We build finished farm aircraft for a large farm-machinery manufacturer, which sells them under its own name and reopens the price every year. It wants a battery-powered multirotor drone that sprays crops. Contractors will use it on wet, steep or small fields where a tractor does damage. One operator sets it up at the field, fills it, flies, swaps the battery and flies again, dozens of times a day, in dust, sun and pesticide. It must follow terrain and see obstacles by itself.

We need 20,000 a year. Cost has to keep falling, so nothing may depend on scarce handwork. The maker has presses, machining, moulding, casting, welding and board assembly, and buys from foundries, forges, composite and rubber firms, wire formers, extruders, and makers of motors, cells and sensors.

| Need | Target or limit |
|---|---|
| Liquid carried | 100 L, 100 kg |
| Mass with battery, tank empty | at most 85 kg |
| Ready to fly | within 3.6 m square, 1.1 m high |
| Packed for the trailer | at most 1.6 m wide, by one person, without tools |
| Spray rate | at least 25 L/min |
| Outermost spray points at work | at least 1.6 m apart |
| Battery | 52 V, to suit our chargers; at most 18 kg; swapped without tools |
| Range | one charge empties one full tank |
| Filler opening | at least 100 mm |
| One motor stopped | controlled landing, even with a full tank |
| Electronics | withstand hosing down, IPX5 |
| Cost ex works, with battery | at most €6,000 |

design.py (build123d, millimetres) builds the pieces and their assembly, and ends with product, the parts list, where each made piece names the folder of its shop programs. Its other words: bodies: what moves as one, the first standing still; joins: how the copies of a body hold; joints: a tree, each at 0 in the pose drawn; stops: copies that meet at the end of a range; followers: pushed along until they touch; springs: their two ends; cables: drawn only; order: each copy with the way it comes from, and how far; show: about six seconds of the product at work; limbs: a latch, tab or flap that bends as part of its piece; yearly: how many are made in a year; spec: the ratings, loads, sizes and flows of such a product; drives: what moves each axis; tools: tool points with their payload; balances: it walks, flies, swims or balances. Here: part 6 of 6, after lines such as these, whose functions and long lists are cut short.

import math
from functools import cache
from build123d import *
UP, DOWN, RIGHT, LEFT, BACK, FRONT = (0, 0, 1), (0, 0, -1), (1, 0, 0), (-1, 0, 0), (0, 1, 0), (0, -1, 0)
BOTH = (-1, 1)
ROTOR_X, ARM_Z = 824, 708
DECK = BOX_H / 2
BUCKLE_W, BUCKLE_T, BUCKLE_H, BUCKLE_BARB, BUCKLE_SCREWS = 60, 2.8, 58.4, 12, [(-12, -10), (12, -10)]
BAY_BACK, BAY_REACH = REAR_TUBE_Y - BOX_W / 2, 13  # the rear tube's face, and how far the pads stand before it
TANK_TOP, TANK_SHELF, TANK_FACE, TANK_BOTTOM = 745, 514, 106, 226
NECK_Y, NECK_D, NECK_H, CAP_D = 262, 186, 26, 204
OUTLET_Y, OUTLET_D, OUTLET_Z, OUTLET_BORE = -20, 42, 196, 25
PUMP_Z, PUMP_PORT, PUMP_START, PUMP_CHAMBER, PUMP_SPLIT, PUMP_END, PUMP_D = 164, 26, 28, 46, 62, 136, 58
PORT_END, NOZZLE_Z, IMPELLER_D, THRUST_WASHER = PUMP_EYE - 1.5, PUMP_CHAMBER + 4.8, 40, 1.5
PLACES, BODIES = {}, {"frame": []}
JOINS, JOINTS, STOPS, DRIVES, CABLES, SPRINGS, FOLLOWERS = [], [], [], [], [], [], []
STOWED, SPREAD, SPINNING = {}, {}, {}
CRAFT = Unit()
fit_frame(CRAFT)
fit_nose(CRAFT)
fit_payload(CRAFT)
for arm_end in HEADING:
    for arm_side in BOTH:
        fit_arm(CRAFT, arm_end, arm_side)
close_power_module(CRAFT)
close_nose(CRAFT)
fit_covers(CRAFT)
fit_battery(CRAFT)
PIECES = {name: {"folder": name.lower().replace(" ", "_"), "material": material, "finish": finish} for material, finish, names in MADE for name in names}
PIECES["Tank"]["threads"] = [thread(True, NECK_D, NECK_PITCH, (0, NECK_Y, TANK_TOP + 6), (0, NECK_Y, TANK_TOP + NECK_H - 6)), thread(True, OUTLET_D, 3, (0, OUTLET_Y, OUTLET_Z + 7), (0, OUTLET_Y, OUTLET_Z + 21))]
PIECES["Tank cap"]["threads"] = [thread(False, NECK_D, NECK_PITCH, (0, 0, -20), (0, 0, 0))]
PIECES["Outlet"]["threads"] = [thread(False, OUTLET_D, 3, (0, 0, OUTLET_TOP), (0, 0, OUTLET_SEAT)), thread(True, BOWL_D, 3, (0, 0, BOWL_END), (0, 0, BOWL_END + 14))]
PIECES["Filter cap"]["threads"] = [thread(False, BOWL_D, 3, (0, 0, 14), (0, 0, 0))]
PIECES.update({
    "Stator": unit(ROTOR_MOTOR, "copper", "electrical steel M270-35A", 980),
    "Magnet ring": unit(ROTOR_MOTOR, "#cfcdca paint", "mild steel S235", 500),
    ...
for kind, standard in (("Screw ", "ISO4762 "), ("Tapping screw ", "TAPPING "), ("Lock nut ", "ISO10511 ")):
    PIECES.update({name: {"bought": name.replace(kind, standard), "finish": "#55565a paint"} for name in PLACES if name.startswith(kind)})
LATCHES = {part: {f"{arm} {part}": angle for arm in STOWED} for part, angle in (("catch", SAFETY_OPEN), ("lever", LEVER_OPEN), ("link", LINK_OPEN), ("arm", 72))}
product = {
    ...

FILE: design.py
    "yearly": 20000,
    # Screws in tapped holes, and the motor and blade nuts, go in with thread-locker
    # The threads of tank, cap, outlet and filter cap are drawn without their flank play
    "pieces": PIECES,
    "bodies": BODIES,
    # The grommets under "press" snap into their holes, and the plugs' latches aren't drawn; leads, phase sockets and the battery's heat sink are sealed with silicone
    # The payload board is potted in its box, and the other boards have a conformal coat
    # The tank touches the airframe only through six load cells, four under it and two at its hangers; the three of each side are wired in parallel, and the sum is its weight
    "joins": JOINS,
    # Each lever stays shut by its cam, 20 degrees past centre against the conical washers, and by its sprung safety catch; the nut sets the pull, and a sensor reports an open lever
    "joints": JOINTS,
    "stops": STOPS,
    "followers": FOLLOWERS,
    "springs": SPRINGS,
    "limbs": [{"name": "battery buckle", "of": "Battery buckle-1", "box": [[-BUCKLE_W, -BUCKLE_W, BUCKLE_T], [BUCKLE_W, BUCKLE_W, 2 * BUCKLE_H]],
               "at": [0, BAY_BACK - BUCKLE_T / 2, ARM_Z + DECK + BUCKLE_T], "axis": list(LEFT), "range": [0, 8]}],
    # An atomizer throws 5 L/min at 12000 rpm as a fine mist, and the full 15 L/min at 4300 rpm in drops of about 0.25 mm
    "drives": DRIVES,
    "tools": [{"on": "Tank-1", "at": [0, 100, 430], "payload_kg": 100}],
    "balances": True,
    # 52 V, 440 A in loaded hover: two cell modules with the 600 A fuse between them, copper bars of 110 mm2, the battery board's switch, battery socket and plug, two bus bars.
    #   The battery's button starts that board's supply and works that switch; the remote's stop reaches the controller boards over CAN, and they cut the motors.
    #   Each arm: a red and a black 16 mm2 lead (110 A), each with its own lug, end on two feed bars across its two controller boards, and a CAN lead forks to both.
    #   Each board has its own 150 A fuse and drives one stator by a plug and three 10 mm2 leads; one of the two also drives the arm lamp.
    # 12 V, 5 A: the power board's large converter; to the RTK antennas, and by the nose harness to the signal board, which feeds tower radar with the fisheye cameras, lidar, pilot camera and down radar (2.9 A in all).
    # 12 V, 1 A: its small converter, which feeds the four latch sensors. Either of the two keeps the avionics alive (0.85 A), which take the leads of the four rod antennas and the latch sensors' line.
    # 52 V, 21 A: by the payload cable and its coupling on the right leg to the payload board, whose two plugs feed both pumps, both atomizers and the spotlight.
    #   12 V, 5 A, of which 1.5 A are used: that board's converter, for both valves, flow meter, level gauge and rear radar; 3.3 V for the load cells.
    # The 12 and 14 mm cables are the hoses: pump, flow meter, valve, funnel. Cable ties and the small plugs aren't drawn, and the 2.6 kg of cables and hoses aren't in the mass
    "cables": CABLES,
    "order": CRAFT.steps,
    "show": [{"move": {**LATCHES["catch"], **{joint: angle for arm in STOWED.values() for joint, angle in arm.items()}}, "seconds": 0.8},
             *({"move": LATCHES[part], "seconds": 0.3} for part in ("lever", "link")),
             {"move": {joint: angle for joint, angle in LATCHES["arm"].items() if "front" in joint}, "seconds": 0.8},
             {"move": dict.fromkeys(LATCHES["arm"], 0), "seconds": 0.6},
             {"move": {joint: angle for joint, angle in LATCHES["arm"].items() if "rear" in joint}, "seconds": 0.6},
             *({"move": dict.fromkeys(LATCHES[part], 0), "seconds": 0.3} for part in ("arm", "link", "lever", "catch")),
             {"move": SPREAD, "seconds": 1},
             {"move": SPINNING, "seconds": 3, "steady": True}],
    "spec": {"grams": 76000, "volts": 52,
             "flows": [{"of": "water", "bar": 0.06, "in": [0, NECK_Y, TANK_TOP - 40], "out": [s * (NOZZLE_Z), OUTLET_Y - 42, PUMP_Z], "bore": 7} for s in BOTH]},
}
